A consumer floor-care brand wants an entry-level robot vacuum that sweeps, sucks and wipes hard floors in one pass. It is for people in small flats who want the daily dust and hair gone without a phone, a map or a manual. They press one button and leave it. When it is blocked by a wall or a chair leg it must find a new way by itself. Emptying the dust and washing the cloth must need no tools.

The brand sells it under its own name and has it made under contract, so the factory cost decides whether it reaches the shelf. The maker is a plastics moulder and small-appliance assembler. It has no two-material moulding. Assembly is by hand with simple presses and screwdrivers, and nothing may need adjusting once the product is closed.

It works indoors on wood, tile and vinyl, among dust, hair and a damp cloth.

| Need | Target or limit |
|---|---|
| Volume | 200,000 a year |
| Factory cost | US$14 at most |
| Body length and width | 310 mm at most |
| Furniture it passes under | 80 mm off the floor |
| Mass | 1.0 kg at most |
| Swept width | 240 mm at least |
| Wiped width | 160 mm at least |
| Dust container | 300 ml at least |
| Speed over the floor | 0.15 m/s at least |
| Pick-up | dust, hair, 1 mm grit |
| Supply and power | 3.7 V, 3.2 W in use |
| Running time | 1.3 h per charge |
| Charging | 5 V USB lead with 3.5 × 1.35 mm barrel plug |
| Any door or lid, opened | stands 5 N at its edge |
| Safety | IEC 60335-2-2 |

# The design

**What the budget of 3.2 W allows**

At 3.7 V, 3.2 W is 0.86 A for everything. The running time needs 3.2 × 1.3 = 4.2 Wh. One 18650 cell of 1,200 mAh holds 4.4 Wh when new, but falls short once it has lost 6 % with age. I choose one of 2,000 mAh, which holds 7.4 Wh, and still 5.2 Wh with 30 % lost. It costs more, and at 0.6 A it charges in 3.3 h at best instead of 2 h. I give the fan 0.5 A and everything that moves the robot and its brushes 0.35 A.

The load cases are cruising with a damp cloth, pushing against a wall, a brush or wheel jammed with hair, a bump at full speed, and a 5 N knock on an open lid.

**One motor that finds its own way out**

The usual layout has two separately driven wheels. It steers well, but it needs two motors with gears, reversing circuits and a sensor that tells it when it has hit something. Nobody asks for a planned path, and US$14 does not carry those parts. I choose one motor and a two-wheel swivel that turns endlessly about a vertical axis.

A vertical shaft on that axis drives the wheel axle through two 16-tooth mitre gears, so the drive torque also tries to turn the swivel. With 32 mm wheels on a 34.2 mm track and a push F, one tyre carries F/2 + 16F/34.2 = 0.97F and the other 0.03F. With about 4.2 N on the pair and a friction of 0.85, the loaded tyre slips at 4.2 × 0.85 / 2 / 0.97 = 1.8 N. The swivel then swings until the wheels find a free direction. No wire crosses it.

The housing turns on a 9 mm journal. A PTFE washer of 22 mm takes its load and tilt. Two 28 mm idlers, 163 mm behind the swivel, carry the rear.

**Gearing for 0.2 m/s**

An FA-130 motor gives 1 mN m at 7,000 rpm. A single-start worm on a 20-tooth wheel, then 12 teeth on 36, makes 60 to 1. The axle turns at 117 rpm, and π × 32 mm × 117/60 is 0.196 m/s.

I estimate that 42 % of the power gets through the greased plastic train. The axle then has 1 × 60 × 0.42 = 25 mN m at rating and 100 mN m at stall. Cruising drag is about 0.7 N, or 11 mN m at the axle. With the brushes added the motor gives about 0.8 mN m. Swinging free takes 1.8 × 16 = 29 mN m, above the rating but brief.

The gearbox and the axle run in plain acetal bores on steel shafts, which saves separate bushes and ball bearings.

**Brushes from the same motor**

Two more motors for the brushes would add cost and their own idle current, with only about 0.01 A of the budget left after the controller's 5 mA. Instead two 24-tooth gears mesh on top of the gearbox, so they turn in opposite senses. Each drives a round silicone belt at 18 to 8, which gives 350 × 8/18, or about 155 rpm. Both brushes sweep dirt inward, and a belt slips if hair jams its brush.

The brush axes stand at x ±79 mm and the bristles reach 57 mm, so the sweep is 272 mm wide. The tips just clear the drive tyres.

**Stacking fan and bin under 80 mm**

A fan beside the bin makes the simplest ducts. But the rear part of the bin, over the fan, measures about 113 × 82 × 22 mm = 204 ml, filter included. Without it at most 187 ml remain in front, well short of 300 ml. So the bin is stepped: deep in front round the inlet, shallow behind over the fan.

The stack sets the height:
- The fan motor ends at z 29.4.
- The bin's seal sits on the fan cover at 34.9.
- The bin's rear floor is at 37 and its rim at 60.5.
- The lid's top is at 67 and the button's at 68.4.

The cell and the drive motor lie flat for the same reason.

A 65 mm impeller at 9,000 rpm should move about 3.2 l/s. Through an inlet of roughly 455 mm² that is 7 m/s. A round 1 mm grain of quartz falls about as fast, so lifting such grit isn't shown. A soft scraper behind the inlet hangs 0.5 mm off the floor. The air leaves through a grille at the rear, away from the inlet and the brushes.

**A cloth the drive can drag**

Springs would press the cloth harder. At 3 N and a friction of 0.5 they would add 1.5 N of drag and bring the total to 2.2 N, past the 1.8 N at which the robot turns away. So the mop plate floats on two posts and presses with its own weight, about 0.4 N dry. It can drop 1.5 mm and rise 2 mm. Hook-and-loop strips hold the 180 mm cloth, which peels off for washing.

**Bumper and lid**

The bumper slides 3 mm on two springs, which push with 1.0 N together at rest and 2.2 N at the stop. They take 1.6 N × 3 mm = 5 mJ. A 0.9 kg robot at 0.2 m/s carries 18 mJ, so the stops take the rest.

The lid turns on moulded 3 mm bars held between shell and chassis, without pins. Two quadrant stays stop it at 100 degrees, 21 mm from its axis. A knock of 5 N at 197 mm puts 5 × 197 / 21 / 2 = 23 N on each.

**Making 200,000 a year**

This volume pays for steel moulds for nearly everything:
- ABS for the shells, lid, bin and fan cover, with draft on their tall walls. The lid needs three slides and the bumper five.
- Acetal for the gearbox, swivel and most gears, with PA6 for the worm wheel that rubs on an acetal worm.
- PP for idlers, impeller and brush hubs, and clear PC for the bin's cover.
- Cold-headed steel for the gearbox shafts, the axle and the gear pin. Shoulders stop the pressed gears, so nobody sets them by eye.
- TPE tyres moulded separately, since two-material moulding is not available. Each stretches from 25.3 to 26 mm over its hub and sits on a ridge.

Motors, cell, belts, bristles, screws, idler pins, the PTFE washer, connectors, switch and socket are bought.

**Wires and protection**

One board sits under the button with the latching switch, the charging socket, the charger and a controller. The motors have 26 AWG leads and the cell 22 AWG. The fan's leads run in moulded clips, clear of the belts.

Both motors stalled would draw 1.2 + 1.6 = 2.8 A. The controller stops them on a stall, behind it is a 1.5 A resettable fuse, and a protection circuit on the board cuts off the cell.

**Putting it together and keeping it running**

The gearbox is closed as a unit and screwed over the front well. From below come the swivel, its mitre gear, the axle with wheels, the cap, and the idlers. Scraper, brush shafts, belts, fan, mop plate, cell and board follow. Shell, bin, lid and bumper are joined first, then lowered together and held by six screws from below. Brushes and cloth go on last.

The user lifts out the bin, pulls off the brush hubs and peels off the cloth. Changing the cell means taking out the six shell screws and the two of the cell's clamp.

**Check against the brief**

- Volume: the processes suit 200,000 a year; the hand assembly time is to be tested.
- Cost: not costed; parts, moulding and hand assembly are to be priced against US$14 before release. One drive motor, plastic bearings and a lid without pins serve it.
- Length and width: met, 281 and 280 mm over the bumper's lip against 310 mm.
- Furniture at 80 mm: met, 68.4 mm over the raised button.
- Mass: the rated mass is 820 g, and my sum of the pieces is nearer 900 g. Either meets 1.0 kg; to be weighed.
- Swept width: met, 272 mm overall with fresh bristles against 240 mm. The 44 mm between the two brushes is left to the inlet.
- Wiped width: met, 176 mm under the plate against 160 mm.
- Dust container: about 340 ml in all, but not met in use. Only about 145 ml lies below the top of the inlet's riser, so a fuller bin can drop dirt back when the fan stops.
- Speed: 0.196 m/s at 3.7 V, about 0.16 m/s at 3.0 V; to be tested under load.
- Finding a new way: not shown. Turning away draws about 0.5 A, and the controller stops the motors after 10 s above 0.45 A. The time to come free of walls and chair legs is to be measured, and that cut-off set to suit.
- Pick-up: open for 1 mm grit; to be tested with dust, hair and grit. If grit stays behind, a narrower riser with faster air is to be worked out from the fan's curve.
- Supply and power: 0.855 A × 3.7 V = 3.16 W on rated currents, controller included; to be tested. Not met on a freshly charged cell, where the same currents at 4.2 V make 3.6 W.
- Running time: 7.4 / 3.2 = 2.3 h with a new cell, and 5.18 / 3.2 = 1.6 h with one that has lost 30 %; to be tested.
- Charging: met, the socket takes the given plug.
- Open lid at 5 N: not met standing free, as the robot tips at about half that force. With the robot held down, the stays are to be tested.
- Safety: not met, as nothing keeps the robot from falling down stairs. The tests to the standard are still to be done.

The trade-offs are plain. The path is random, because nothing sets the swivel's heading. The bumper works no switch, and the idlers have no suspension.

Next come four changes that the model doesn't have yet. All four hold up its release:
1. Stairs: there is no stair sensor, and a falling robot can hit someone below. Drop sensors at the chassis' front, sides and rear must cut the drive motor before a wheel reaches the edge. The robot then waits there to be carried away, as its motor can't reverse; stopping distance, cost and their share of the last 0.01 A are to be worked out.
2. Dust: a light flap on the riser must fall shut when the fan stops. It may cost suction, so pick-up is to be tested with 300 ml in the bin.
3. Lid: a question to the buyer, must it stand 5 N with the robot free on the floor? If so, a lid that lifts right off has to replace the hinged one.
4. Power: the controller must hold the motors' mean voltage at 3.7 V while the cell is fuller.

design.py (build123d, millimetres) builds the pieces and their assembly, and ends with product, the parts list, where each made piece names the folder of its shop programs. Its other words: bodies: what moves as one, the first standing still; joins: how the copies of a body hold; joints: a tree, each at 0 in the pose drawn; after: joints that move first; holds_by: the pair that keeps a setting, or hand, or load; lifted: off the floor for this move; flexible: thin and springy; stops: copies that meet at the end of a range; couples: gears, screws, belts and cables; rolls: how it runs on the floor; springs: their two ends; cables: drawn only; order: each copy with the way it comes from, and how far; show: about six seconds of the product at work; comes_out: pulls right out; along: threaded on before the wire is fixed; in_place: wound, tied or threaded where it sits; limbs: a latch, tab or flap that bends as part of its piece; yearly: how many are made in a year; spec: the ratings, loads, sizes and flows of such a product; turn: leaves its place by turning; drives: what moves each axis. Part 1 of 3:

FILE: design.py
"""Sweeping and mopping robot vacuum. The front is -y, its left is +x.

One motor turns a two-wheel swivel unit and, by belts, both side brushes; a second turns the fan.
"""
import functools
from math import acos, asin, atan, atan2, cos, degrees, hypot, pi, radians, sin, sqrt, tan

from build123d import *


ADD, CUT, KEEP, ASIDE = Mode.ADD, Mode.SUBTRACT, Mode.INTERSECT, Mode.PRIVATE
SIDES, AHEAD_ANGLE = (1, -1), -90.0

# Mouldings and screws
WALL, THIN, DRAFT = 2.0, 1.5, 0.6
BOSS_D, PILOT_D, PILOT_DEPTH, CLEAR_D, SCREW_L = 5.4, 2.1, 7.2, 2.9, 8.0  # for 2.6 x 8 tapping screws
PRESS, KNURL_FIT = 0.08, 0.02  # grip of a light seat in plastic, and of a shaft's core under its knurl
LEAD_IN = 0.25  # chamfer at the mouth of a bore

# Body
R, FRONT_R = 139.0, 131.0
UNDER, SEAM, TOP = 9.0, 17.5, 67.0
FLOOR, CUTTER_TOP = UNDER + WALL, TOP + 1
DECK_R, VALLEY_R, VALLEY_Z, CREST_R = 121.4, 128.8, 63.8, 137.2
STEP_R, LEDGE_Z, STEP_BLEND = 124.0, 61.6, 8.0
END_ANGLE, END_GAP = 21.0, 6.8  # the slanted gaps at the bumper's ends
TRAY_DRAFT, TRAY_EDGE = 3.0, 3.0
TOWERS = [(s * x, y) for x, y in ((60, -99), (112, -8), (52, 101)) for s in SIDES]  # shell screws
TOWER_TOP, TOWER_BORE, SHELL_SCREW_L = 48.0, 7.0, 9.5
RIB_ANGLES = (15, 42, 70, 110, 138, 165, 203, 216, 257, 283, 324, 337)  # ribs that locate the shell

# Lid
LID_R, LID_FRONT, LID_CORNER, LID_GAP = 118.2, -74.2, 15.0, 0.6
NOTCH_W, NOTCH_DEPTH, NOTCH_CORNER, NOTCH_LIP = 70.6, 15.3, 14.0, 1.2
SEAT_Z, FINGER_W, FINGER_R, LID_OPEN = 62.7, 19.0, 125.6, 100.0
HINGE_X, HINGE_W = 61.0, 16.0
HINGE_Y, HINGE_Z = LID_FRONT - 5, 63.6
ARM_IN, ARM_OUT, BAR_D, CHEEK, HINGE_ROOF = 5.8, 8.4, 3.0, 4.0, 65.7  # swan-neck hinge arms
FORK_W, FORK_Y, BAR_SEAT = HINGE_W - 2 * CHEEK, 4.5, BAR_D / 2 + 0.1  # the gap between an arm's cheeks
HINGE_POSTS, POST_W, POST_FOOT = [(s * HINGE_X, HINGE_Y) for s in SIDES], 6.8, 10.0
LID_FREE = LID_OPEN + 7  # the arms stay clear of the deck up to here, so that the stays alone stop the lid
SPOKE_Y = (LID_FRONT - LID_GAP - HINGE_Y) * cos(radians(LID_FREE)) + (HINGE_ROOF - HINGE_Z) * sin(radians(LID_FREE))
STAY_X, STAY_T, STAY_IN, STAY_OUT, STAY_END = 90.8, 2.4, 24.0, 32.0, -10.2  # quadrant stays, about the hinge's axis
TOE_R, TOE_Z, THREAD_IN = 19.0, 61.7, 6.6  # a stay's toe, the face that stops it, and the lid's move as it is hung in
CATCH_Y, CATCH_W, CATCH_T, CATCH_Z, BEAD, BEAD_ANGLE, CATCH_BEND = 106.0, 7.0, 1.2, 50.5, 0.8, 40.0, 4.0  # lets go at about 3 N
CATCH_LEAD, CATCH_LEAD_ANGLE = 1.1, 30.0  # the funnel at the mouth of its slot

# Bumper
BUMPER_LOW, FLANGE_Z, BUMPER_TRAVEL = 10.5, 61.8, 3.0
LIP_OUT, LIP_TOP, LIP_ARC = 3.0, 19.5, 160.0
PANEL_W, PANEL_H, PANEL_Z, PANEL_DEPTH, PANEL_SEAM = 124.0, 28.5, 41.3, 0.8, 0.8
GROOVES, GROOVE_PITCH, GROOVE_W, GROOVE_H, GROOVE_END_H, GROOVE_DEPTH = 19, 6.2, 2.0, 25.0, 15.0, 1.4
TONGUE_X, TONGUE_W, TONGUE_ROOT, TONGUE_TOP, PEG_H = 45.0, 2.2, 3.7, 24.0, 3.4
HEAD_Y, HEAD_W, HEAD_T = -116.7, 7.0, 1.8  # T head of the tongue
KEEPER_X, BAYONET = 1.8, 2.0  # the shell's rib beside a tongue, and the sideways move that hooks the head behind it
CLAW_X, CLAW_Y, CLAW_T, CLAW_LOW, CLAW_WAY = 124.9, -16.0, 2.4, 14.7, 31.0  # sliding hooks at the bumper's ends
SPRING_D, SPRING_WIRE, SPRING_COILS, SPRING_L, SPRING_FREE = 5.2, 0.4, 10, 14.0, 16.5
SPRING_Y, SPRING_Z = HEAD_Y + HEAD_T, TONGUE_TOP - PEG_H / 2

# Button, charging socket and board
BUTTON_Y, BUTTON_D, BUTTON_TOP, BUTTON_TRAVEL, COLLAR_Z = -74.7, 18.0, 68.4, 2.0, 63.4
BUTTON_PLAY, BUTTON_LATCHED = 0.5, 1.2  # free over the flange, and how far in the switch latches
SOCKET_AT, SOCKET_HOLE, SOCKET_LAND = (13.8, -69.4), 5.0, 0.9
BOARD_W, BOARD_Y, BOARD_Z, BOARD_T, BOARD_CORNER = 68.0, (-80.5, -50.0), 52.4, 1.6, 8.0
BOARD_TOP = BOARD_Z + BOARD_T
BOARD_HOLES = [(-14.5, -76.0), (12.0, -58.0)]
BOARD_RESTS = [(16.0, -78.0), (-12.0, -55.5)]
SWITCH_W, SWITCH_H, STEM_W, STEM_TOP = 8.0, 7.0, 3.0, 66.2
PH, XH = (2.0, 7.6, 4.8), (2.5, 11.5, 6.1)  # pitch, depth and height of JST side-entry headers
PLUGS = {"drive": (1, -60.0, 2, PH), "fan": (-1, -67.5, 2, PH), "cell": (-1, -57.0, 3, XH)}  # side, y, poles, series
PLUG_OUT = 2.0

# Swivel drive
SWIVEL_Y, WELL_D, WELL_TOP, ROOF = -88.0, 70.0, 32.8, 34.5
WHEEL_D, WHEEL_W, TRACK, RIM_D, TYRE_STRETCH, TREADS = 32.0, 10.0, 34.2, 26.0, 0.7, 24
AXLE_Z, SHAFT_D, AXLE_L, AXLE_END_D, STEP_UP = WHEEL_D / 2, 3.5, 42.6, 3.0, 1.0  # a shaft's shoulder is STEP_UP thicker than its seats
SWIVEL_R, SWIVEL_W, SWIVEL_TOP, SWIVEL_SCREW = 19.0, 23.0, 27.5, 14.6
JOURNAL_D, WASHER_D, WASHER_T, TROUGH_R = 9.0, 22.0, 0.5, 7.6
MITRE_TEETH, MITRE_MODULE, MITRE_TOE, MITRE_BACK, MITRE_R = 16, 0.8, 4.2, 9.2, 6.9

# Gearbox, measured from the swivel's axis
MODULE, PRESSURE, BACKLASH = 0.5, 20.0, 0.08
WHEEL_TEETH, PINION_TEETH, MAIN_TEETH, PULLEY_TEETH, SHIFT = 20, 12, 36, 24, 0.3
WORM_PITCH_D, WORM_L, LAY_D, GEAR_PIN_D = 5.0, 10.0, 2.0, 1.8
LAY_X = MODULE * PULLEY_TEETH / 2
LAY_Y = -sqrt((MODULE * (PINION_TEETH + MAIN_TEETH) / 2) ** 2 - LAY_X**2)
WORM_Y = LAY_Y - (MODULE * WHEEL_TEETH + WORM_PITCH_D) / 2
MOTOR_D, MOTOR_FLAT, MOTOR_L, MOTOR_X, MOTOR_SHAFT, SHAFT_OUT = 20.1, 15.1, 25.0, 14.5, 2.0, 9.4  # FA-130 motor
NOSE_D, NOSE_L, END_CAP_D, END_CAP_L, MOTOR_PLAY = 6.15, 1.7, 10.0, 2.3, 0.1
TAG_BACK, TAG_Y, TAG_H = 22.5, 4.0, 1.8  # its two tags stand on the upper flat of the end bell
WORM_X = MOTOR_X - NOSE_L - 0.5
BOX_SKIN = 1.3
BOX_FLOOR = ROOF + BOX_SKIN
SPLIT_Z = BOX_FLOOR + (MOTOR_FLAT + MOTOR_PLAY) / 2
BOX_CEILING, GEAR_Z, STEP_Z, GEAR_TOP = SPLIT_Z + 4, BOX_FLOOR + 1.7, SPLIT_Z - 2, SPLIT_Z + 2
BOX_SCREWS = [(-15.0, -16.0), (30.0, -3.6), (30.0, -32.2)]
BOX_EARS = [(-15.8, -1.0), (16.5, 0.0), (4.0, -33.5)]
BOX_DOWEL, EAR_T = (-6.0, -23.5), 1.6
BOX_TOP, MOTOR_ROOM = BOX_CEILING + THIN, 2 * SPLIT_Z - BOX_FLOOR
BELT_Z, BELT_D, SMALL_PULLEY, BIG_PULLEY, PULLEY_W = 53.6, 1.5, 8.0, 18.0, 3.6
PULLEY_LOW, PULLEY_TOP = BELT_Z - PULLEY_W / 2, BELT_Z + PULLEY_W / 2
PAIR_Z = (BOX_TOP + 0.4, BELT_Z - 1.2)  # the teeth of the two pulley gears, under their belt grooves
LAY_SHAFT_Z, MAIN_SHAFT_Z, GEAR_PIN_Z = (35.4, PULLEY_TOP), (AXLE_Z + MITRE_TOE, BOX_TOP), (SPLIT_Z + 0.2, PULLEY_TOP + 0.2)

# Side brushes
BRUSH_X, BRUSH_Y, BRUSH_R, TUFTS, TUFT_TIP = 79.0, -76.0, 57.0, 6, 14.0  # tufts trimmed to clear the drive tyres
BRUSH_TURN = {1: 20.0, -1: 14.0}
BRUSH_WELL_D, BRUSH_WELL_TOP, BRUSH_TOWER_TOP, SPINDLE_D = 31.0, 19.0, 46.0, 7.3
HUB_D, HUB_Z, HEX_LOW, HEX_AF, TOP_HEX_AF, TOP_HEX_Z = 27.0, (4.5, 16.5), 8.5, 7.0, 5.1, 51.6
TUFT_D, TUFT_Z, TUFT_SLOPE, TUFT_DEPTH = 2.5, 7.0, 18.0, 6.0
CLICK_R, CLICK_Z = 2.85, (12.0, 15.6)  # the shaft's groove for the hub's two barbs

# Idlers
IDLER_X, IDLER_Y, IDLER_D, IDLER_PIN_L = 70.0, 75.0, 28.0, 20.0
IDLER_Z = IDLER_D / 2
IDLER_ROOM, IDLER_WALL, SEAT_TOP = WHEEL_W + 2.6, 1.8, IDLER_Z + 2.8
PIN_D, PIN_SEAT, PIN_MOUTH, SEAT_DRAFT = 2.0, 2.1, 2.6, 3.0  # steel pins in seats that open downward
RETAINER_X, PIN_BARB, PIN_LEDGE = (9.0, 18.5), 0.5, IDLER_Z - PIN_D / 2  # a sprung retainer under each end of a pin: its tip and root, from the idler's middle

# Inlet, scraper and mop
INLET_W, INLET_REAR, INLET_DEEP, INLET_END, MOUTH_Z, RISER_TOP = 70.0, -24.5, 7.0, 5.0, 4.0, 46.0
SCRAPER_Y, SCRAPER_L, BLADE_T, SCRAPER_LOW, SCRAPER_HEAD = -17.5, 70.0, 1.2, 0.5, (4.6, 1.5)
STRIP_Y, STRIP_PITCH, STRIP_Z = -11.0, 28.0, 17.5
STRIP_SCREWS = [(k * STRIP_PITCH, STRIP_Y) for k in (-1, 0, 1)]
MOP_Y, CLOTH_W, CLOTH_L, CLOTH_T, CLOTH_CORNER = 26.0, 180.0, 54.0, 3.0, 6.0
PATCH_W, PATCH_L, PATCH_T, PATCH_PITCH = 172.0, 22.0, 2.0, 29.0
PLATE_Z, MOP_DROP, MOP_GUIDE_TOP, MOP_FLANGE = CLOTH_T + PATCH_T, 1.5, 13.5, 8.0
MOP_RISE, MOP_POST_TOP = UNDER - PLATE_Z - WALL, MOP_GUIDE_TOP + MOP_DROP
MOP_POSTS = [(s * 66.0, MOP_Y) for s in SIDES]

# Fan
FAN_Y, IMPELLER_D, BLADES, IMPELLER_Z, IMPELLER_RIM_Z, BLADE_TOP = 55.0, 65.0, 14, 18.0, 23.2, 28.6
FAN_MOTOR_D, FAN_MOTOR_H, FAN_SHAFT_TOP, POCKET_TOP = 24.4, 18.4, 36.0, 19.0  # 310-size motor
FAN_MOTOR_TOP = FLOOR + FAN_MOTOR_H
HOOK_Z, HOOK_H, HOOK_BARB = FAN_MOTOR_TOP + 0.15, 1.3, 0.7
SCROLL_R, SCROLL_FROM, SCROLL_TO, SCROLL_TOP, DUCT_W, DUCT_BEND = (36.0, 48.0), 90.0, 375.0, 29.5, 66.0, 124.5
EYE_D, SEAL_Z, SEAL_D, SEAL_T, CAGE_TOP = 46.0, 34.9, 52.0, 3.0, 39.6
FAN_SCREWS = [(-34.0, 21.0), (37.0, 18.0), (-34.0, 84.0), (44.5, 92.0)]
WIRE_NOTCH = 5.0
GRILLE_W, GRILLE_TOP, GRILLE_LAP, GRILLE_T, GRILLE_R, GRILLE_FOOT, GRILLE_TAPER = 74.0, 33.0, 3.0, 1.3, R - WALL - 0.4, 12.5, 8.0
DUCT_R = GRILLE_R - GRILLE_T - 0.15  # the duct runs up to the back of the grille

# Dust bin
BIN_W, BIN_Y, BIN_STEP_Y, BIN_CORNER = 116.0, (-45.5, 86.0), 4.0, 12.0
BIN_LOW, BIN_SHELF, BIN_TOP, BIN_DRAFT, BIN_PLAY, BIN_LEAD = 23.5, 37.0, 60.5, 1.0, 0.6, 2.0
POCKET_LOW, POCKET_WALL, SCOOP_Z = BIN_LOW - 0.3, 1.6, 45.0  # the shell's pocket for the bin
FILTER_D, FILTER_Z, MESH_T, SCOOP_Y, SCOOP_D = 54.0, 46.0, 2.0, -12.0, 42.0
FILTER_PIP_Z, PIP_R, PIP_H, PIP_PLAY = FILTER_Z - 2.2, 1.5, 0.24, 0.03  # three pips keep the filter on while the bin is tipped out
LATCH_W, LATCH_Z, LUG = 7.0, 52.0, 1.0

# Cell and wiring
CELL_X, CELL_Y, CELL_D, CELL_L, CLAMP_SPAN = -84.0, -2.0, 18.8, 68.0, 28.0  # sleeved 18650 pack with leads
CRADLE_Z, CRADLE_D, CRADLE_L, CLAMP_D = 22.1, 19.6, 70.0, 19.4  # with foam under and behind it, takes packs up to 19.2 x 69
CELL_Z, CRADLE_FRONT = CRADLE_Z + (CLAMP_D - CELL_D) / 2, CELL_Y - CELL_L / 2
PAD_W, PAD_L, PAD_T = 12.0, 12.0, 3.0
CLAMP_SCREWS = [(CELL_X + s * CLAMP_SPAN / 2, CELL_Y) for s in SIDES]
WIRE_D, CELL_WIRE_D, FAN_WIRE_X = 1.2, 1.5, -50.0  # 26 and 22 AWG
WIRE_CLIPS = (-25.0, 25.0)


def lean(height, angle=DRAFT):
    """How far a drafted wall draws in over its height."""
    return height * tan(radians(angle))


def polar(r, angle, x=0.0, y=0.0):
    return x + r * cos(radians(angle)), y + r * sin(radians(angle))


def on_swivel(places):
    return [(x, y + SWIVEL_Y) for x, y in places]


# ---------------------------------------------------------------- sketches and features


def pad(w, l, r=0.0, at=((0, 0),), turn=0.0):
    """Rectangles, with round corners if r is given."""
    with BuildSketch() as sketch:
        with Locations(*at):
            RectangleRounded(w, l, r, rotation=turn) if r else Rectangle(w, l, rotation=turn)
    return sketch.sketch


def span(x0, x1, y0, y1, r=0.0):
    return pad(abs(x1 - x0), abs(y1 - y0), r, [((x0 + x1) / 2, (y0 + y1) / 2)])


def outline(points, plane=Plane.XY):
    """A closed outline; a third number rounds that corner."""
    with BuildSketch(plane) as sketch:
        Polygon(*[p[:2] for p in points], align=None)
        for x, y, r in (p for p in points if len(p) == 3):
            fillet(sketch.vertices().sort_by_distance((x, y, 0))[0], r)
    return sketch.sketch


def hexagon(across_flats):
    with BuildSketch() as sketch:
        RegularPolygon(across_flats / 2, 6, major_radius=False)
    return sketch.sketch


def drafted(sketch, z0, z1, angle=DRAFT, mode=ADD):
    """Extrudes a sketch from z0 to z1, drawn in toward z1."""
    start = Plane((0, 0, z0), x_dir=(1, 0, 0), z_dir=(0, 0, z1 - z0))
    solids = [Solid.extrude(Pos(0, 0, z0) * face, (0, 0, z1 - z0)) for face in sketch.faces()]
    if angle:
        solids = [s.draft([f for f in s.faces() if abs(f.normal_at().Z) < 0.5], start, angle) for s in solids]
    return add(solids, mode=mode)


def boss(d, z0, z1, at=((0, 0),), angle=DRAFT, mode=ADD):
    """Round bosses of diameter d at z0, drawn in toward z1."""
    h, planes = abs(z1 - z0), [Plane((x, y, z0), x_dir=(1, 0, 0), z_dir=(0, 0, z1 - z0)) for x, y in at]
    return add([Solid.make_cone(d / 2, d / 2 - lean(h, angle), h, p) if angle else Solid.make_cylinder(d / 2, h, p) for p in planes], mode=mode)


def hole(d, z0, z1, at=((0, 0),), angle=0.0):
    return boss(d, z0, z1, at, angle, CUT)


def pilot(z0, z1, at=((0, 0),), d=PILOT_D):
    """Cored holes for tapping screws, of diameter d half way down."""
    return hole(d + lean(abs(z1 - z0)), z0, z1, at, DRAFT)


def turned(points, mode=ADD, start=0.0):
    """Revolves an outline of (radius, z) about z, from the angle given."""
    return revolve(outline(points, Plane.XZ).rotate(Axis.Z, start), Axis.Z, mode=mode)


def lead_in(d, z, way, size=LEAD_IN, at=((0, 0),)):
    """Chamfers the mouth at z of a bore that runs up (way 1) or down (-1) from it."""
    return hole(d + 2 * size, z, z + way * (size + 0.1), at, 45)


def along_x(d, x0, x1, y, z, mode=ADD):
    return add(Solid.make_cylinder(d / 2, x1 - x0, Plane((x0, y, z), x_dir=(0, 1, 0), z_dir=(1, 0, 0))), mode=mode)


def end_y(x):
    return (abs(x) - R) * tan(radians(END_ANGLE))


def front_band(r, shift=0.0, blend=0.0):
    """What lies outside radius r and ahead of the slanted side gaps."""
    far, near = R + 12, 80
    with BuildSketch() as sketch:
        Polygon(*[(x, end_y(x) + shift) for x in (far, near, -near, -far)], (-far, -far), (far, -far), align=None)
        Circle(r, mode=CUT)
        if blend:
            fillet(sketch.vertices().sort_by_distance((0, 0, 0))[:2], blend)
    return sketch.sketch


def lid_outline(grow=0.0):
    front = LID_FRONT - grow
    with BuildSketch() as sketch:
        Circle(LID_R + grow)
        with Locations((0, front)):
            Rectangle(2 * R, R, align=(Align.CENTER, Align.MAX), mode=CUT)
        fillet(sketch.vertices().group_by(Axis.Y)[0], LID_CORNER + grow)
        with Locations((0, front + NOTCH_DEPTH)):
            RectangleRounded(NOTCH_W - 2 * grow, 60, NOTCH_CORNER - grow, align=(Align.CENTER, Align.MAX), mode=CUT)
        fillet(sketch.vertices().group_by(Axis.Y)[0].sort_by_distance((0, front, 0))[:2], NOTCH_LIP + grow)
    return sketch.sketch


def inlet_outline(grow=0.0):
    """The suction slot: straight behind, bowed in front."""
    x, rear = INLET_W / 2 + grow, INLET_REAR + grow
    ends = INLET_REAR - INLET_END - grow
    with BuildSketch() as sketch:
        with BuildLine():
            Polyline((x, ends), (x, rear), (-x, rear), (-x, ends))
            ThreePointArc((-x, ends), (0, INLET_REAR - INLET_DEEP - grow), (x, ends))
        make_face()
        fillet(sketch.vertices(), 2 + grow)
    return sketch.sketch


def bin_outline(grow=0.0):
    return span(-BIN_W / 2 - grow, BIN_W / 2 + grow, BIN_Y[0] - grow, BIN_Y[1] + grow, BIN_CORNER + grow)


def scroll_outline(grow=0.0, end=DUCT_R):
    """The fan's volute and its duct to the rear, grown from the inside of the wall."""
    def at(share):
        return polar(SCROLL_R[0] + share * (SCROLL_R[1] - SCROLL_R[0]) + grow, SCROLL_FROM + share * (SCROLL_TO - SCROLL_FROM), 0, FAN_Y)

    tongue, mouth = at(0.02 + 0.012 * grow), DUCT_W / 2 + 1.1 * grow
    side = sqrt(end**2 - mouth**2)
    with BuildSketch() as sketch:
        with BuildLine():
            ThreePointArc(tongue, at(1 / 6), at(2 / 6))
            ThreePointArc(at(2 / 6), at(3 / 6), at(4 / 6))
            ThreePointArc(at(4 / 6), at(5 / 6), at(1))
            Polyline(at(1), (mouth, DUCT_BEND), (mouth, side))
            ThreePointArc((mouth, side), (0, end), (-mouth, side))
            Polyline((-mouth, side), (-mouth, DUCT_BEND), tongue)
        make_face()
    return sketch.sketch


def involute(angle):
    return tan(angle) - angle


def toothed(teeth, flank, turn=0.0):
    """A wheel's outline from one flank: (radius, half angle) at the root, the foot of the curve, its middle and the tip."""
    rise, fall = ([polar(r, turn + s * degrees(h)) for r, h in flank] for s in (-1, 1))
    with BuildSketch() as sketch:
        with BuildLine(mode=ASIDE) as tooth:
            for side in (rise, fall):
                Line(side[0], side[1])
                ThreePointArc(*side[1:])
            Line(rise[3], fall[3])
            Line(fall[0], polar(flank[0][0], turn + 360 / teeth - degrees(flank[0][1])))
        make_face([edge.rotate(Axis.Z, 360 * k / teeth) for k in range(teeth) for edge in tooth.edges()])
    return sketch.sketch


def spur_outline(teeth, shift=0.0, thinner=BACKLASH, turn=0.0):
    alpha, pitch = radians(PRESSURE), MODULE * teeth / 2
    base, tip, root = pitch * cos(alpha), pitch + MODULE * (1 + shift), pitch - MODULE * (1.25 - shift)
    foot = max(base, root + 0.1)
    half = (pi / 2 + 2 * shift * tan(alpha)) / teeth - thinner / (2 * pitch) + involute(alpha)
    return toothed(teeth, [(r, half - involute(acos(base / max(r, base)))) for r in (root, foot, (foot + tip) / 2, tip)], turn)


def mitre_outline(distance):
    """The section of the mitre gear's teeth at that distance from the apex."""
    cone, slant = radians(45), MITRE_MODULE * MITRE_TEETH / sqrt(2)
    base = asin(sin(cone) * cos(radians(PRESSURE)))
    root, tip = cone - atan(1.25 * MITRE_MODULE / slant), cone + atan(MITRE_MODULE / slant)

    def unrolled(g):
        return acos(cos(g) / cos(base)) / sin(base) - acos(tan(base) / tan(g)) if g > base else 0.0

    half = pi / (2 * MITRE_TEETH) - 1.5 * BACKLASH / (MITRE_MODULE * MITRE_TEETH) + unrolled(cone)
    return toothed(MITRE_TEETH, [(distance * tan(g), half - unrolled(g)) for g in (root, base, (base + tip) / 2, tip)])


def treads(r, count):
    """Cross grooves of a tread, widening toward both sides."""
    places = [polar(r + 0.3, 360 * (k + 0.5) / count) for k in range(count)]
    for s in SIDES:
        hole(2.8, s * (WHEEL_W / 2 + 0.5), 0, places, 5)


def belt_groove(pitch_d, lip):
    """The outline of a V groove for the round belt, from its lower lip to its upper one."""
    root = (pitch_d - BELT_D) / 2
    return [(lip, BELT_Z - 1.05), (root, BELT_Z - 0.55), (root, BELT_Z + 0.55), (lip, BELT_Z + 1.05)]


# ---------------------------------------------------------------- body


def tray(inset=0.0):
    """The chassis' outer body, or with an inset its hollow: full size behind, stepped in behind the bumper."""
    low, edge = UNDER + inset, TRAY_EDGE - inset
    rear, front = ([(0, low), (r - inset - lean(SEAM - low, TRAY_DRAFT), low, edge), (r - inset, SEAM), (0, SEAM)] for r in (R, FRONT_R))
    with BuildPart() as body:
        turned(rear, start=AHEAD_ANGLE)
        drafted(front_band(100, 1.07 * inset + lean(SEAM - UNDER, TRAY_DRAFT)), UNDER, SEAM + 1, TRAY_DRAFT, CUT)
        turned(front, start=-AHEAD_ANGLE)
    return body.part


def locating_rib():
    """Stands on the tray's wall and reaches up inside the shell's skirt."""
    with BuildPart() as rib:
        drafted(span(-3.6, 0.6, -0.8, 0.8), FLOOR, SEAM + 3)
        drafted(span(-0.4, 2, -2, 2), SEAM + 3, SEAM, 3, CUT)
    return rib.part


def idler_pocket(grow=0.0):
    with BuildPart() as pocket:
        drafted(pad(IDLER_ROOM + 2 * grow, IDLER_D + 4.5 + 2 * grow, 0), UNDER, IDLER_D + 1.8 + grow, 1)
        fillet(pocket.edges().group_by(Axis.Z)[-1].filter_by(Axis.X), 13 + grow)
    return pocket.part


def pin_seat():
    """The round seat of an idler's pin, which widens downward to its mouth."""
    with BuildPart() as seat:
        with BuildSketch(Plane.YZ):
            with Locations((0, IDLER_Z)):
                Circle(PIN_SEAT / 2)
            Polygon((-PIN_SEAT / 2, IDLER_Z), (-PIN_MOUTH / 2, UNDER), (PIN_MOUTH / 2, UNDER), (PIN_SEAT / 2, IDLER_Z), align=None)
        extrude(amount=IDLER_PIN_L, both=True)
        drafted(pad(IDLER_PIN_L + 0.4 + 2 * lean(IDLER_Z - UNDER, SEAT_DRAFT), 2 * PIN_MOUTH), UNDER, SEAT_TOP, SEAT_DRAFT, KEEP)
    return seat.part


def retainer_ramp():
    """The room under a retainer's barb, whose slope leads the pin in; x runs outward from the idler's middle."""
    edge, crest = PIN_D / 2 - PIN_BARB, PIN_LEDGE - 0.5
    with BuildPart() as ramp:
        extrude(outline([(-1, UNDER), (PIN_MOUTH / 2, UNDER), (edge, crest), (-1, crest)], Plane.YZ), IDLER_PIN_L / 2 + 1, dir=(1, 0, 0))
    return ramp.part


def retainer_window():
    """The opening that frees a retainer, beside the idler's pocket."""
    with BuildPart() as window:
        drafted(span(IDLER_ROOM / 2 + IDLER_WALL, RETAINER_X[1], -1, PIN_MOUTH / 2 + THIN + 1.1), UNDER, SEAT_TOP, -1)
        drafted(span(0, IDLER_PIN_L, -3, 0.2), UNDER, SEAT_TOP, SEAT_DRAFT, CUT)
    return window.part


def pin_retainer():
    """Springs aside as an idler is pushed in, and keeps its pin from dropping out; the seat carries the load."""
    (tip, root), inner, edge = RETAINER_X, PIN_MOUTH / 2, PIN_D / 2 - PIN_BARB - lean(PIN_LEDGE - UNDER)
    plan = [(tip, edge), (IDLER_PIN_L / 2, edge), (IDLER_PIN_L / 2, inner), (root + 3, inner), (root + 3, inner + THIN), (tip, inner + THIN)]
    with BuildPart() as retainer:
        drafted(outline(plan), UNDER, PIN_LEDGE)
        add(retainer_ramp(), mode=CUT)
    return retainer.part


RETAINER_PLACES = [Pos(s * IDLER_X, IDLER_Y, 0) * Rot(0, 0, angle) for s in SIDES for angle in (0, 180)]


def spring_pocket():
    """Holds a bumper tongue's head and its spring. Ramps lead them in, and squeeze the spring, as the shell is lowered."""
    rear, half, top = SPRING_Y + SPRING_L, HEAD_W / 2 + 0.3, TONGUE_TOP + 2
    with BuildPart() as pocket:
        drafted(span(-half - 1.8, half + 1.8, HEAD_Y - 1.9, rear + 2.1), FLOOR, top)
        drafted(pad(1.8, 5.4, 0, [(s * 1.8, rear + 2.3) for s in SIDES]), FLOOR, top + 8)
        drafted(span(-half - 0.1, half + 0.1, HEAD_Y - 0.03, rear + 0.04), top, FLOOR, mode=CUT)
        drafted(span(-TONGUE_W / 2 - 0.3, half + 3, HEAD_Y - 3, HEAD_Y + 0.3), top, SEAM - 0.5, mode=CUT)  # for the tongue and the shell's keeper
        ramps = [(HEAD_Y - 1.3, top + 0.5), (HEAD_Y + 0.3, top - 2.2), (rear - 0.5, top - 2.2), (rear + 3.8, top + 9), (HEAD_Y - 1.3, top + 9)]
        extrude(outline(ramps, Plane.YZ), half - 0.1, both=True, mode=CUT)
        extrude(outline([(-half - 0.9, top), (-half + 0.1, top - 2), (half - 0.1, top - 2), (half + 0.9, top)], Plane.XZ.offset(-HEAD_Y - HEAD_T - 1)), HEAD_T + 1, mode=CUT)
        drafted(span(-half - 1, half + 1, rear - 2.5, rear - 1), FLOOR, SPRING_Z - SPRING_D / 2)
    return pocket.part


def hinge_post():
    """A cross of two ribs. It carries a hinge bar of the lid, and shuts the shell's seat from below and behind."""
    seat, horn = HINGE_Z - BAR_SEAT, HINGE_Z + 1
    half, thick = POST_W / 2 + lean(horn - FLOOR), THIN / 2 + lean(horn - FLOOR)
    with BuildPart() as post:
        drafted(span(-half, half, -thick, thick), FLOOR, horn)
        drafted(span(-thick, thick, -POST_FOOT - 1, half), FLOOR, horn)
        side = [(-POST_FOOT, FLOOR), (-BAR_SEAT, seat), (BAR_SEAT, seat), (BAR_SEAT + 0.03, HINGE_Z + 0.1), (BAR_SEAT + 0.6, horn), (POST_W, horn), (POST_W, FLOOR)]
        extrude(outline(side, Plane.YZ), POST_W, both=True, mode=KEEP)
    return post.part


def hook_window():
    """The opening under a hook's barb, about the fan's axis."""
    with BuildPart() as window:
        drafted(span(-2.6, 2.6, FAN_MOTOR_D / 2 - 2, FAN_MOTOR_D / 2 + 0.1 + lean(HOOK_Z - UNDER, 1)), UNDER, HOOK_Z, 1)
    return window.part


def motor_hook():
    """Springs over the fan motor's shoulder; its window frees the barb."""
    r, top = FAN_MOTOR_D / 2, HOOK_Z + HOOK_H
    with BuildPart() as hook:
        drafted(span(-2, 2, r - HOOK_BARB - lean(top - FLOOR), r + 1.9), FLOOR, top)
        extrude(outline([(r - 1, top - 1.1), (r + 0.3, top + 0.2), (r - 1, top + 0.2)], Plane.YZ), 3, both=True, mode=CUT)
    return hook.part


HOOK_PLACES = [Pos(0, FAN_Y, 0) * Rot(0, 0, angle) for angle in (0, 180)]


def scroll_x():
    """Where the fan's wires pass the scroll."""
    return -(SCROLL_R[0] + (180 - SCROLL_FROM) / (SCROLL_TO - SCROLL_FROM) * (SCROLL_R[1] - SCROLL_R[0]) + WALL / 2)


def scroll_wall():
    with BuildPart() as scroll:
        drafted(scroll_outline(WALL), FLOOR, SCROLL_TOP)
        drafted(scroll_outline(0, DUCT_R + 3), SCROLL_TOP, FLOOR, mode=CUT)
        drafted(pad(8, WIRE_NOTCH, 0, [(scroll_x(), FAN_Y)]), SCROLL_TOP, FLOOR, mode=CUT)
    return scroll.part


def cell_saddles():
    with BuildPart() as saddles:
        drafted(pad(CRADLE_D + 3.8, 1.6, 0, [(CELL_X, CELL_Y + s * 20) for s in SIDES]), FLOOR, CRADLE_Z - 1.5)
        with Locations((CELL_X, CELL_Y, CRADLE_Z)):
            Cylinder(CRADLE_D / 2, CRADLE_L, rotation=(90, 0, 0), mode=CUT)
    return saddles.part


@functools.cache
def make_chassis():
    brushes, idlers = [(s * BRUSH_X, BRUSH_Y) for s in SIDES], [(s * IDLER_X, IDLER_Y) for s in SIDES]
    well, fan = [(0, SWIVEL_Y)], [(0, FAN_Y)]
    collar, thrust = POCKET_LOW - POCKET_WALL - 0.2, SWIVEL_TOP + WASHER_T
    with BuildPart() as chassis:
        # Tray
        add(tray())
        add(tray(WALL), mode=CUT)
        with Locations(*[Pos(*polar((R if angle < 180 else FRONT_R) - WALL, angle)) * Rot(0, 0, angle) for angle in RIB_ANGLES]):
            add(locating_rib())
        # Wells for the swivel, the brushes and the idlers
        boss(WELL_D + 2 * WALL, FLOOR, ROOF, well)
        boss(BRUSH_WELL_D + 2 * WALL, FLOOR, BRUSH_WELL_TOP + WALL, brushes)
        boss(SPINDLE_D + 4, BRUSH_WELL_TOP + WALL, BRUSH_TOWER_TOP, brushes)
        with Locations(*idlers):
            add(idler_pocket(IDLER_WALL))
        drafted(pad(IDLER_PIN_L + 4, 6, 1, idlers), FLOOR, SEAT_TOP, 1)
        # Inlet collar, scroll, motor pocket and towers
        drafted(inlet_outline(THIN + 2.2), FLOOR, collar)
        add(scroll_wall())
        boss(FAN_MOTOR_D + 3.6, FLOOR, POCKET_TOP, fan)
        boss(TOWER_BORE + 3.8, FLOOR, TOWER_TOP, TOWERS)
        with Locations(*[(s * TONGUE_X, 0) for s in SIDES]):
            add(spring_pocket())
        with Locations(*HINGE_POSTS):
            add(hinge_post())
        # Screw bosses, rests, the cell's cradle and wire clips
        screwed = [(FLOOR, SCROLL_TOP, FAN_SCREWS), (FLOOR, STRIP_Z, STRIP_SCREWS), (FLOOR, CRADLE_Z + 1, CLAMP_SCREWS),
                   (ROOF, SPLIT_Z - EAR_T, on_swivel(BOX_EARS)), (ROOF, BOARD_Z, BOARD_HOLES)]
        for foot, top, places in screwed:
            boss(BOSS_D + 2 * lean(top - foot), foot, top, places)
        boss(3.6, ROOF, BOARD_Z, BOARD_RESTS)
        boss(BOSS_D + 4, FLOOR, MOP_GUIDE_TOP, MOP_POSTS)
        add(cell_saddles())
        drafted(pad(PAD_W, 1.6, 0, [(CELL_X, CRADLE_FRONT - 0.8)]), FLOOR, CRADLE_Z - 3)
        drafted(pad(PAD_W + 1, 1.8, 0, [(CELL_X, CRADLE_FRONT + CRADLE_L + 0.9)]), FLOOR, FLOOR + PAD_L + 2)
        drafted(pad(1.4, 5, 0, [(FAN_WIRE_X + s * 2.1, y) for s in SIDES for y in WIRE_CLIPS]), FLOOR, FLOOR + 5)
        drafted(pad(1.6, 6, 0, [(s * (GRILLE_W / 2 + GRILLE_LAP + 0.8), DUCT_BEND + 4) for s in SIDES]), FLOOR, SEAM - 0.3)  # the grille stands between these
        # Hollows and holes
        hole(WELL_D, UNDER, WELL_TOP, well, DRAFT)
        boss(WASHER_D + 0.6, WELL_TOP, thrust, well)  # thrust ring; the groove inside it holds grease
        hole(WASHER_D - 3.2, thrust, WELL_TOP, well, 1)
        boss(JOURNAL_D + 4.2, WELL_TOP, thrust + 0.2, well)
        hole(JOURNAL_D + 0.2, thrust, ROOF, well, DRAFT)
        lead_in(JOURNAL_D + 0.2, thrust + 0.2, 1, 0.4, well)
        hole(BRUSH_WELL_D, UNDER, BRUSH_WELL_TOP, brushes, DRAFT)
        hole(SPINDLE_D + 0.25, BRUSH_WELL_TOP, BRUSH_TOWER_TOP, brushes, DRAFT)
        with Locations(*idlers):
            add(idler_pocket(), mode=CUT)
            add(pin_seat(), mode=CUT)
        with Locations(*RETAINER_PLACES):
            add(retainer_window(), mode=CUT)
            add(pin_retainer())
        drafted(inlet_outline(THIN + 0.4), collar, UNDER, mode=CUT)
        drafted(inlet_outline(THIN + 1.2), collar, collar - 1.6, 30, CUT)
        drafted(pad(SCRAPER_L + 0.6, BLADE_T + 0.4, 0, [(0, SCRAPER_Y)]), FLOOR, UNDER, 1, CUT)
        hole(BOSS_D + 0.8, UNDER, MOP_GUIDE_TOP, MOP_POSTS, DRAFT)
        lead_in(BOSS_D + 0.8, UNDER, 1, 0.5, MOP_POSTS)
        hole(FAN_MOTOR_D - PRESS, FLOOR, POCKET_TOP, fan)
        hole(FAN_MOTOR_D + 0.8, POCKET_TOP, POCKET_TOP - 0.5, fan, 45)
        drafted(pad(6, WIRE_NOTCH + 1, 0, [(-FAN_MOTOR_D / 2, FAN_Y)]), POCKET_TOP, FLOOR, mode=CUT)
        drafted(pad(6.6, 6, 0, [(0, FAN_Y + s * FAN_MOTOR_D / 2) for s in SIDES]), POCKET_TOP, FLOOR, mode=CUT)
        with Locations(*HOOK_PLACES):
            add(motor_hook())
            add(hook_window(), mode=CUT)
        hole(TOWER_BORE, UNDER, TOWER_TOP - WALL, TOWERS, DRAFT)
        hole(3.2, TOWER_TOP - WALL, TOWER_TOP, TOWERS)
        for foot, top, places in screwed:
            pilot(top, top - PILOT_DEPTH, places)
            if top - foot > PILOT_DEPTH + WALL:
                hole(3.3, UNDER if foot == FLOOR else WELL_TOP, top - PILOT_DEPTH - THIN, places, DRAFT)
    return chassis.part


def shell_skin():
    with BuildPart() as skin:
        turned([(0, SEAM), (R, SEAM), (R - lean(TOP - SEAM), TOP, 1), (CREST_R, TOP), (VALLEY_R, VALLEY_Z), (DECK_R, TOP), (0, TOP)], start=AHEAD_ANGLE)
        drafted(front_band(FRONT_R - lean(CUTTER_TOP - SEAM), lean(CUTTER_TOP - SEAM)), CUTTER_TOP, SEAM - 1, mode=CUT)
        drafted(front_band(STEP_R, lean(CUTTER_TOP - SEAM), STEP_BLEND), CUTTER_TOP, LEDGE_Z, mode=CUT)
    return skin.part


def shell_room():
    inside, shift = R - WALL, lean(CUTTER_TOP - SEAM) + 1.07 * WALL
    with BuildPart() as room:
        turned([(0, SEAM), (inside, SEAM), (inside - lean(TOP - 2.4 - SEAM), TOP - 2.4), (VALLEY_R, VALLEY_Z - 2.1), (DECK_R + 0.3, TOP - WALL), (0, TOP - WALL)], start=AHEAD_ANGLE)
        drafted(front_band(FRONT_R - WALL - lean(CUTTER_TOP - SEAM), shift), CUTTER_TOP, SEAM - 1, mode=CUT)
        drafted(front_band(STEP_R - 1.7, shift, STEP_BLEND + WALL), CUTTER_TOP, LEDGE_Z - WALL, mode=CUT)
        drafted(lid_outline(LID_GAP + 1.7), CUTTER_TOP, SEAT_Z - WALL, mode=CUT)
        drafted(span(-FINGER_W / 2 - 1.8, FINGER_W / 2 + 1.8, LID_R - 5, VALLEY_R - 1.5), CUTTER_TOP, SEAT_Z - WALL, mode=CUT)
    return room.part


def finger_recess():
    with BuildPart() as recess:
        turned([(LID_R - 3, SEAT_Z), (FINGER_R, SEAT_Z), (VALLEY_R, VALLEY_Z), (VALLEY_R, CUTTER_TOP), (LID_R - 3, CUTTER_TOP)], start=AHEAD_ANGLE)
        drafted(span(-FINGER_W / 2, FINGER_W / 2, 0, R), CUTTER_TOP, SEAT_Z - 1, 1, KEEP)
    return recess.part


def bin_pocket(wall, top):
    """The room for the bin and two finger scoops, or with a wall what lies round it."""
    low = POCKET_LOW - wall
    with BuildPart() as pocket:
        drafted(bin_outline(BIN_PLAY + wall), top, low, BIN_DRAFT)
        drafted(span(-R, R, BIN_STEP_Y + BIN_PLAY + wall, R), low - 1, BIN_SHELF - wall, 2, CUT)
        boss(SCOOP_D + 2 * wall, top, SCOOP_Z - wall, [(s * BIN_W / 2, SCOOP_Y) for s in SIDES], 3)
    return pocket.part


def catch_slot(grow=0.0):
    half = CATCH_W / 2 + 0.5 + grow
    return span(-half, half, CATCH_Y - CATCH_T - 2, CATCH_Y + 0.3 + grow)


def stay_slot(x):
    with BuildPart() as slot:
        drafted(span(x - STAY_T / 2 - 0.6, x + STAY_T / 2 + 0.6, HINGE_Y + STAY_IN - 0.6, HINGE_Y + STAY_OUT + THREAD_IN + 1), SEAT_Z - WALL, TOP - WALL, 1)
    return slot.part


@functools.cache
def shell_outside():
    with BuildPart() as outside:
        add(shell_skin())
        drafted(lid_outline(LID_GAP), CUTTER_TOP, SEAT_Z, mode=CUT)
        add(finger_recess(), mode=CUT)
    return outside.part


@functools.cache
def make_top_shell():
    button, roof = [(0, BUTTON_Y)], TOP - WALL
    with BuildPart() as shell:
        add(shell_outside())
        add(shell_room(), mode=CUT)
        # Button and charging socket
        boss(BUTTON_D + 3.8, roof, COLLAR_Z, button)
        hole(BUTTON_D + 0.8, TOP, COLLAR_Z, button, 1)
        hole(BUTTON_D + 2, TOP, TOP - 0.8, button, 45)
        hole(SOCKET_HOLE, TOP, roof, [SOCKET_AT], 1)
        hole(SOCKET_HOLE + 1.2, roof, TOP - SOCKET_LAND, [SOCKET_AT], 1)
        # Closed pocket for the bin, with a lead-in and the ports for its spout and its seal
        add(bin_pocket(POCKET_WALL, SEAT_Z - 1))
        add(bin_pocket(0, SEAT_Z), mode=CUT)
        drafted(bin_outline(BIN_PLAY + BIN_LEAD), SEAT_Z, SEAT_Z - BIN_LEAD - 0.2, 45, CUT)
        drafted(inlet_outline(THIN + 1.4), POCKET_LOW, POCKET_LOW - POCKET_WALL, 20, CUT)
        hole(SEAL_D + 3, BIN_SHELF, BIN_SHELF - POCKET_WALL, [(0, FAN_Y)], 3)
        # Hinge slots, and the seats that take the bars from above and in front
        for x, y in HINGE_POSTS:
            left, right = x - HINGE_W / 2 - 0.4, x + HINGE_W / 2 + 0.4
            drafted(span(left, right, y - 3.2, y + ARM_OUT + THREAD_IN + 0.6), SEAT_Z - WALL - 0.1, HINGE_ROOF, 1, CUT)
            drafted(span(x - FORK_W / 2 + 0.2, x + FORK_W / 2 - 0.2, y - 3.4, y + 1), HINGE_ROOF, HINGE_Z + BAR_SEAT, 1)
            drafted(span(x - FORK_W / 2 + 0.25, x + FORK_W / 2 - 0.25, y - 3.35, y - BAR_SEAT + 0.03), HINGE_ROOF, HINGE_Z - BAR_SEAT + 0.3, 1)
        # Slots for the lid's stays, and the pads that stop their toes
        for x in (s * STAY_X for s in SIDES):
            drafted(span(x - 5, x + 5, HINGE_Y + TOE_R - 4, HINGE_Y + STAY_IN + 3, 1), SEAT_Z, roof - 0.5, 3)
            drafted(span(x - STAY_T / 2 - 0.7, x + STAY_T / 2 + 0.7, HINGE_Y + TOE_R - 1, HINGE_Y + STAY_IN), SEAT_Z - WALL, TOE_Z, 3, CUT)
            add(stay_slot(x), mode=CUT)
        # Keeper of the lid's catch, with a funnel that takes the tab as it swings in
        drafted(span(-CATCH_W / 2 - 2, CATCH_W / 2 + 2, CATCH_Y + 0.15, CATCH_Y + 2), SEAT_Z - 1, CATCH_Z)
        drafted(catch_slot(), SEAT_Z, CATCH_Z, 1, CUT)
        drafted(catch_slot(CATCH_LEAD), SEAT_Z, SEAT_Z - WALL - 0.5, CATCH_LEAD_ANGLE, CUT)
        # Screw bosses, and the notch for the grille
        for x, y in TOWERS:
            under = roof if y < LID_FRONT else SEAT_Z - WALL
            boss(6.2, under, TOWER_TOP, [(x, y)])
            pilot(TOWER_TOP, under, [(x, y)], 2.25)
        drafted(span(-GRILLE_W / 2, GRILLE_W / 2, R - 12, R + 4), SEAM, GRILLE_TOP, GRILLE_TAPER, CUT)
        # Notches for the bumper's tongues and claws, and the keepers that hold its heads
        for s in SIDES:
            x, spread = s * TONGUE_X, lean(LEDGE_Z - 1 - TONGUE_TOP)
            drafted(span(x - HEAD_W / 2 - BAYONET - 0.6, x + KEEPER_X + 0.1, HEAD_Y - 11, HEAD_Y), SEAM, TONGUE_TOP + 0.3, 2, CUT)
            wall = -sqrt((FRONT_R - WALL + 0.3) ** 2 - (x + KEEPER_X + 1) ** 2)
            drafted(span(x + KEEPER_X - spread + 0.2, x + KEEPER_X + 2 + spread, wall - spread, HEAD_Y - 0.1 + spread), LEDGE_Z - 1, SEAM)
            drafted(span(s * (CLAW_X - 9), s * R, CLAW_Y - CLAW_WAY, CLAW_Y + CLAW_T / 2 + BUMPER_TRAVEL + 0.8), SEAM, TONGUE_TOP + 0.3, 2, CUT)
    return shell.part


HINGE_PLANE = Plane((0, HINGE_Y, HINGE_Z), x_dir=(0, 1, 0), z_dir=(1, 0, 0))


def arm_block():
    """The drafted block that a hinge arm is cut from."""
    with BuildPart() as block:
        drafted(span(-HINGE_W / 2, HINGE_W / 2, HINGE_Y - 2.6, HINGE_Y + ARM_OUT + 2), TOP, HINGE_Z - ARM_OUT - 0.3)
        chamfer(block.edges().group_by(Axis.Z)[0].filter_by(Axis.Y), 1)  # clears the brush pulley
    return block.part


def fork_gap():
    """The room between an arm's cheeks, in which the chassis' post stands."""
    with BuildPart() as gap:
        drafted(span(-FORK_W / 2 - lean(ARM_OUT + 1), FORK_W / 2 + lean(ARM_OUT + 1), HINGE_Y - 5, HINGE_Y + FORK_Y), HINGE_Z - ARM_OUT - 1, HINGE_Z)
    return gap.part

def hinge_arm():
    """A forked swan neck with the hinge bar across its cheeks"""
    with BuildPart() as arm:
        with BuildSketch(HINGE_PLANE):
            Circle(ARM_OUT)
            Circle(ARM_IN, mode=CUT)
            Polygon((SPOKE_Y, 0), (SPOKE_Y, -9), (9, -9), (9, 0), align=None, mode=KEEP)
            Polygon((-3, 0), (-3, 1.5 - ARM_OUT), (0, -ARM_OUT), (SPOKE_Y, 0.1 - ARM_OUT), (SPOKE_Y, 0), align=None)
            Polygon((ARM_IN, 0), (ARM_OUT, 0), (ARM_OUT + 0.1, TOP - HINGE_Z), (ARM_IN + 0.1, TOP - HINGE_Z), align=None)
        extrude(amount=HINGE_W, both=True)
        add(fork_gap(), mode=CUT)
        along_x(BAR_D, -HINGE_W, HINGE_W, HINGE_Y, HINGE_Z)
        add(arm_block(), mode=KEEP)
    return arm.part


def when_shut(y, z):
    """Where a point of the open lid, given from the hinge's axis, lies when the lid is shut."""
    return polar(hypot(y, z), degrees(atan2(z, y)) - LID_OPEN)


def stay_outline():
    under, stop = TOP - WALL - HINGE_Z, TOE_Z - HINGE_Z
    tip, heel = when_shut(TOE_R, stop), when_shut(STAY_IN + 1, stop)
    with BuildSketch(HINGE_PLANE) as sketch:
        Circle(STAY_OUT)
        Circle(STAY_IN, mode=CUT)
        Polygon(tip, heel, (STAY_END - 1, heel[1]), (STAY_END - 1, tip[1]), align=None)
        Polygon((STAY_OUT - 1, under), (STAY_OUT - 1, -6.5), (STAY_OUT + THREAD_IN, under), align=None)
        Polygon((STAY_END - 1, tip[1]), (0, tip[1]), (0, under), (2 * STAY_OUT, under), (2 * STAY_OUT, -STAY_OUT - 1), (STAY_END - 1, -STAY_OUT - 1), align=None, mode=KEEP)
    return sketch.sketch


def stay():
    """A quadrant about the hinge. Its toe meets the shell 21 from the axis, so that 5 N at the open lid's edge puts 23 N on it"""
    with BuildPart() as quadrant:
        extrude(stay_outline(), STAY_T, both=True)
        drafted(span(-STAY_T / 2, STAY_T / 2, HINGE_Y + STAY_END - 0.25, 0), TOP - WALL, HINGE_Z - STAY_OUT - 1, mode=KEEP)
    return quadrant.part


def lid_rim():
    with BuildPart() as rim:
        boss(2 * LID_R - 3, TOP - WALL, SEAT_Z, angle=1)
        hole(2 * LID_R - 5.6, SEAT_Z, TOP - WALL, angle=1)
        drafted(span(-R, R, -R, -52), SEAT_Z, TOP - WALL, 30, CUT)
        drafted(span(-FINGER_W / 2 - 3, FINGER_W / 2 + 3, 100, R), SEAT_Z, TOP - WALL, 30, CUT)
    return rim.part


@functools.cache
def make_lid():
    under = TOP - WALL
    with BuildPart() as lid:
        drafted(lid_outline(), TOP - 0.5, TOP, 2)
        drafted(lid_outline(), TOP - 0.5, under, 20)  # the bevel clears the deck as the lid rises
        drafted(pad(HINGE_W, 2 * (HINGE_Y + ARM_IN + 0.5 - LID_FRONT), 0, [(s * HINGE_X, LID_FRONT) for s in SIDES]), TOP, under, mode=CUT)
        with Locations(*[(s * HINGE_X, 0) for s in SIDES]):
            add(hinge_arm())
        with Locations(*[(s * STAY_X, 0) for s in SIDES]):
            add(stay())
        # Rim, stiffening ribs and catch
        add(lid_rim())
        drafted(pad(1.2, 120, 0, [(s * 40, 12) for s in SIDES]), under, under - 1.8, 2)
        drafted(pad(1.2, 108, 0, [(s * STAY_X, 8) for s in SIDES]), under, under - 1.8, 2)
        root = CATCH_Z + 0.28
        crest = root - BEAD / tan(radians(BEAD_ANGLE))
        with BuildSketch(Plane.YZ):
            Polygon((CATCH_Y - CATCH_T - 0.2, under), (CATCH_Y - CATCH_T, CATCH_Z - 2.9), (CATCH_Y - 0.2, CATCH_Z - 2.9), (CATCH_Y + BEAD, crest - 0.4),
                    (CATCH_Y + BEAD, crest), (CATCH_Y, root), (CATCH_Y, under), align=None)
        tab = extrude(amount=CATCH_W / 2, both=True, mode=ASIDE)
        add(tab & drafted(pad(CATCH_W, 10, 0, [(0, CATCH_Y)]), under, CATCH_Z - 4, mode=ASIDE))
    return lid.part


def bumper_r(z):
    return R - lean(z - SEAM)


def lip(r, half, top, arc):
    with BuildPart() as bead:
        with BuildSketch(mode=ASIDE) as band:
            SlotArc(Edge.make_circle(r, start_angle=270 - arc / 2, end_angle=270 + arc / 2), 2 * half)
        drafted(band.sketch, BUMPER_LOW, top, 1)
        chamfer(bead.edges().group_by(Axis.Z)[-1], half - 0.5)
    return bead.part


@functools.cache
def bumper_skin():
    with BuildPart() as skin:
        turned([(0, BUMPER_LOW), (bumper_r(BUMPER_LOW), BUMPER_LOW), (bumper_r(TOP), TOP, 1.1), (CREST_R, TOP), (VALLEY_R, VALLEY_Z + 0.1, 0.8), (VALLEY_R - 0.1, FLANGE_Z), (0, FLANGE_Z)], start=-AHEAD_ANGLE)
        add(lip(R - 0.2, LIP_OUT + 0.2, LIP_TOP, LIP_ARC))
    return skin.part


def bumper_layer(depth, reach=R + 9):
    """What lies outside the bumper's face, and this deep in it."""
    with BuildPart() as layer:
        turned([(bumper_r(LIP_TOP) - depth, LIP_TOP), (reach, LIP_TOP), (reach, TOP), (bumper_r(TOP) - depth, TOP)], start=-AHEAD_ANGLE)
    return layer.part


def skid(place):
    """A rib under the flange that slides on the shell's ledge"""
    with BuildPart() as rib:
        drafted(place, TOP, FLANGE_Z)
        turned([(VALLEY_R - 0.1, FLANGE_Z), (R - 1, FLANGE_Z), (R - 1, TOP - 1.5), (VALLEY_R, FLANGE_Z + 1)], KEEP, -AHEAD_ANGLE)
    return rib.part


@functools.cache
def make_bumper():
    wall, face = 2.5, Plane((0, -R + 30, PANEL_Z), x_dir=(1, 0, 0), z_dir=(0, -1, 0))
    with BuildPart() as bumper:
        add(bumper_skin())
        turned([(0, BUMPER_LOW), (bumper_r(BUMPER_LOW) - wall, BUMPER_LOW), (bumper_r(TOP - 2.4) - wall, TOP - 2.4), (VALLEY_R - 0.1, FLANGE_Z), (0, FLANGE_Z)], CUT, -AHEAD_ANGLE)
        add(lip(R - 2, LIP_OUT, LIP_TOP - 2.4, LIP_ARC - 1), mode=CUT)
        drafted(front_band(100, -END_GAP), CUTTER_TOP, UNDER, mode=KEEP)
        # Panel and its grooves
        with BuildSketch(face):
            SlotOverall(PANEL_W, PANEL_H)
        add(extrude(amount=40, mode=ASIDE) & bumper_layer(PANEL_DEPTH), mode=CUT)
        with BuildSketch(face):
            SlotOverall(PANEL_W, PANEL_H)
            SlotOverall(PANEL_W - 2 * PANEL_SEAM, PANEL_H - 2 * PANEL_SEAM, mode=CUT)
            with GridLocations(GROOVE_PITCH, 0, GROOVES - 2, 1):
                SlotOverall(GROOVE_H, GROOVE_W, rotation=90)
            with GridLocations(GROOVE_PITCH * (GROOVES - 1), 0, 2, 1):
                SlotOverall(GROOVE_END_H, GROOVE_W, rotation=90)
        add(extrude(amount=40, mode=ASIDE) & bumper_layer(GROOVE_DEPTH), mode=CUT)
        # Tapered tongues with T head and spring peg; the spring's end coil grips the peg's root
        root = -sqrt((R - 1.5) ** 2 - TONGUE_X**2)
        for x in (s * TONGUE_X for s in SIDES):
            half = [(TONGUE_ROOT / 2, root), (TONGUE_W / 2, HEAD_Y - BUMPER_TRAVEL - 2.2), (TONGUE_W / 2, SPRING_Y)]
            drafted(outline([(x + s * a, y) for s in SIDES for a, y in half[::s]]), TONGUE_TOP, SEAM + 0.2)
            drafted(span(x - HEAD_W / 2, x + HEAD_W / 2, HEAD_Y, SPRING_Y), TONGUE_TOP, SPRING_Z - 3)
            drafted(span(x - TONGUE_W / 2, x + TONGUE_W / 2, HEAD_Y, SPRING_Y + SPRING_L - BUMPER_TRAVEL), TONGUE_TOP, TONGUE_TOP - PEG_H)
            drafted(span(x - 1.45, x + 1.45, HEAD_Y, SPRING_Y + 1.5), TONGUE_TOP, TONGUE_TOP - PEG_H)
            add(skid(span(x - TONGUE_ROOT / 2 - 0.1, x + TONGUE_ROOT / 2 + 0.1, root, HEAD_Y)))
        # A claw at each end slides between shell and tray, and hooks behind the tray's rim
        for s in SIDES:
            claw = span(s * CLAW_X, s * (R - wall), CLAW_Y - CLAW_T / 2, CLAW_Y + CLAW_T / 2)
            drafted(claw, TONGUE_TOP, SEAM + 0.2)
            drafted(pad(CLAW_T - 0.2, CLAW_T - 0.2, 0, [(s * (CLAW_X + CLAW_T / 2), CLAW_Y)]), SEAM + 0.2, CLAW_LOW, 8)
            add(skid(span(s * CLAW_X, s * R, CLAW_Y - CLAW_T / 2 - 0.1, CLAW_Y + CLAW_T / 2 + 0.1)))
    return bumper.part


@functools.cache
def make_button():
    """Opal, so that the lamps under it light it up."""
    r, flange = BUTTON_D / 2, COLLAR_Z - BUTTON_PLAY
    low = flange - 1.2
    with BuildPart() as button:
        turned([(0, BUTTON_TOP - 0.4), (r - 1.6, BUTTON_TOP), (r - lean(5, 1), BUTTON_TOP, 0.7), (r, flange), (r + 1.4, flange), (r + 1.45, low),
                (r - THIN, low), (r - THIN - 0.1, STEM_TOP), (0, STEM_TOP)])
        drafted(pad(STEM_W + 2.4, STEM_W + 2.4, 1), STEM_TOP, COLLAR_Z + 0.2, 1)  # socket for the switch's square stem
        drafted(pad(STEM_W - PRESS / 2, STEM_W - PRESS / 2), COLLAR_Z, STEM_TOP, 0, CUT)
        with BuildSketch(Plane.XY.offset(BUTTON_TOP - 0.7)):
            Circle(4.9)
            Circle(4.1, mode=CUT)
            Polygon((0, 0), (-3.5, -6), (3.5, -6), align=None, mode=CUT)
            with Locations((0, -3.2)):
                SlotOverall(7, 0.8, rotation=90)
            Circle(0.8)
        extrude(amount=1, mode=CUT)
    return button.part


def ring(r0, r1):
    with BuildPart() as wall:
        turned([(r0, UNDER), (r1, UNDER), (r1, TOP), (r0, TOP)])
    return wall.part


@functools.cache
def make_grille():
    """Exhaust grille. Its foot stands between the duct and the tray's rim, and its taper finds the notch in the shell"""
    rear, inner = Plane((0, R + 2, 0), x_dir=(1, 0, 0), z_dir=(0, -1, 0)), GRILLE_R
    half, low, top = GRILLE_W / 2 - 0.2, SEAM - 0.1, GRILLE_TOP - 0.2
    narrow, wide, middle = half - lean(top - low, GRILLE_TAPER), half + GRILLE_LAP, (SEAM + THIN + SCROLL_TOP) / 2
    with BuildPart() as grille:
        add(extrude(outline([(-half, low), (half, low), (narrow, top), (-narrow, top)], rear), 15, dir=(0, -1, 0), mode=ASIDE) & ring(inner, R - 0.2))
        extrude(outline([(R - 12, low), (R + 2, low + lean(14, 1)), (R + 2, low - 1), (R - 12, low - 1)], Plane.YZ), GRILLE_W, both=True, mode=CUT)
        flange = outline([(-wide, GRILLE_FOOT, 2), (wide, GRILLE_FOOT, 2), (wide, top + GRILLE_LAP, 2), (-wide, top + GRILLE_LAP, 2)], rear)
        add(extrude(flange, 15, dir=(0, -1, 0), mode=ASIDE) & ring(inner - GRILLE_T, inner))
        with BuildSketch(rear):
            with Locations((0, middle)):
                Rectangle(DUCT_W - 1.6, SCROLL_TOP - SEAM - THIN + 0.2)
        add(extrude(amount=15, mode=ASIDE) & ring(inner - 3, inner + 0.3), mode=CUT)
        with BuildSketch(rear):
            with Locations((0, middle)):
                with GridLocations(10.7, 5.8, 6, 2):
                    RectangleRounded(9.3, 4.4, 1)
        extrude(amount=15, mode=CUT)
    return grille.part


@functools.cache
def make_spring():
    with BuildPart() as spring:
        boss(SPRING_D, 0, SPRING_L, angle=0)
        hole(SPRING_D - 2 * SPRING_WIRE, 0, SPRING_L)
    return spring.part


# ---------------------------------------------------------------- gearbox and swivel, about the swivel's axis

BOX_END = MOTOR_X + MOTOR_L + 0.1
BOX_SIDE = MOTOR_D / 2 + MOTOR_PLAY


def box_outline(grow=0.0):
    r = MODULE * MAIN_TEETH / 2 + 1.4
    with BuildSketch() as sketch:
        Circle(r + grow)
        with Locations((LAY_X, LAY_Y)):
            Circle(MODULE * WHEEL_TEETH / 2 + 0.9 + grow)
        add(span(-r - 0.4 - grow, BOX_END + grow, WORM_Y - BOX_SIDE - grow, WORM_Y + BOX_SIDE + grow, 0.6 + grow))
    return sketch.sketch
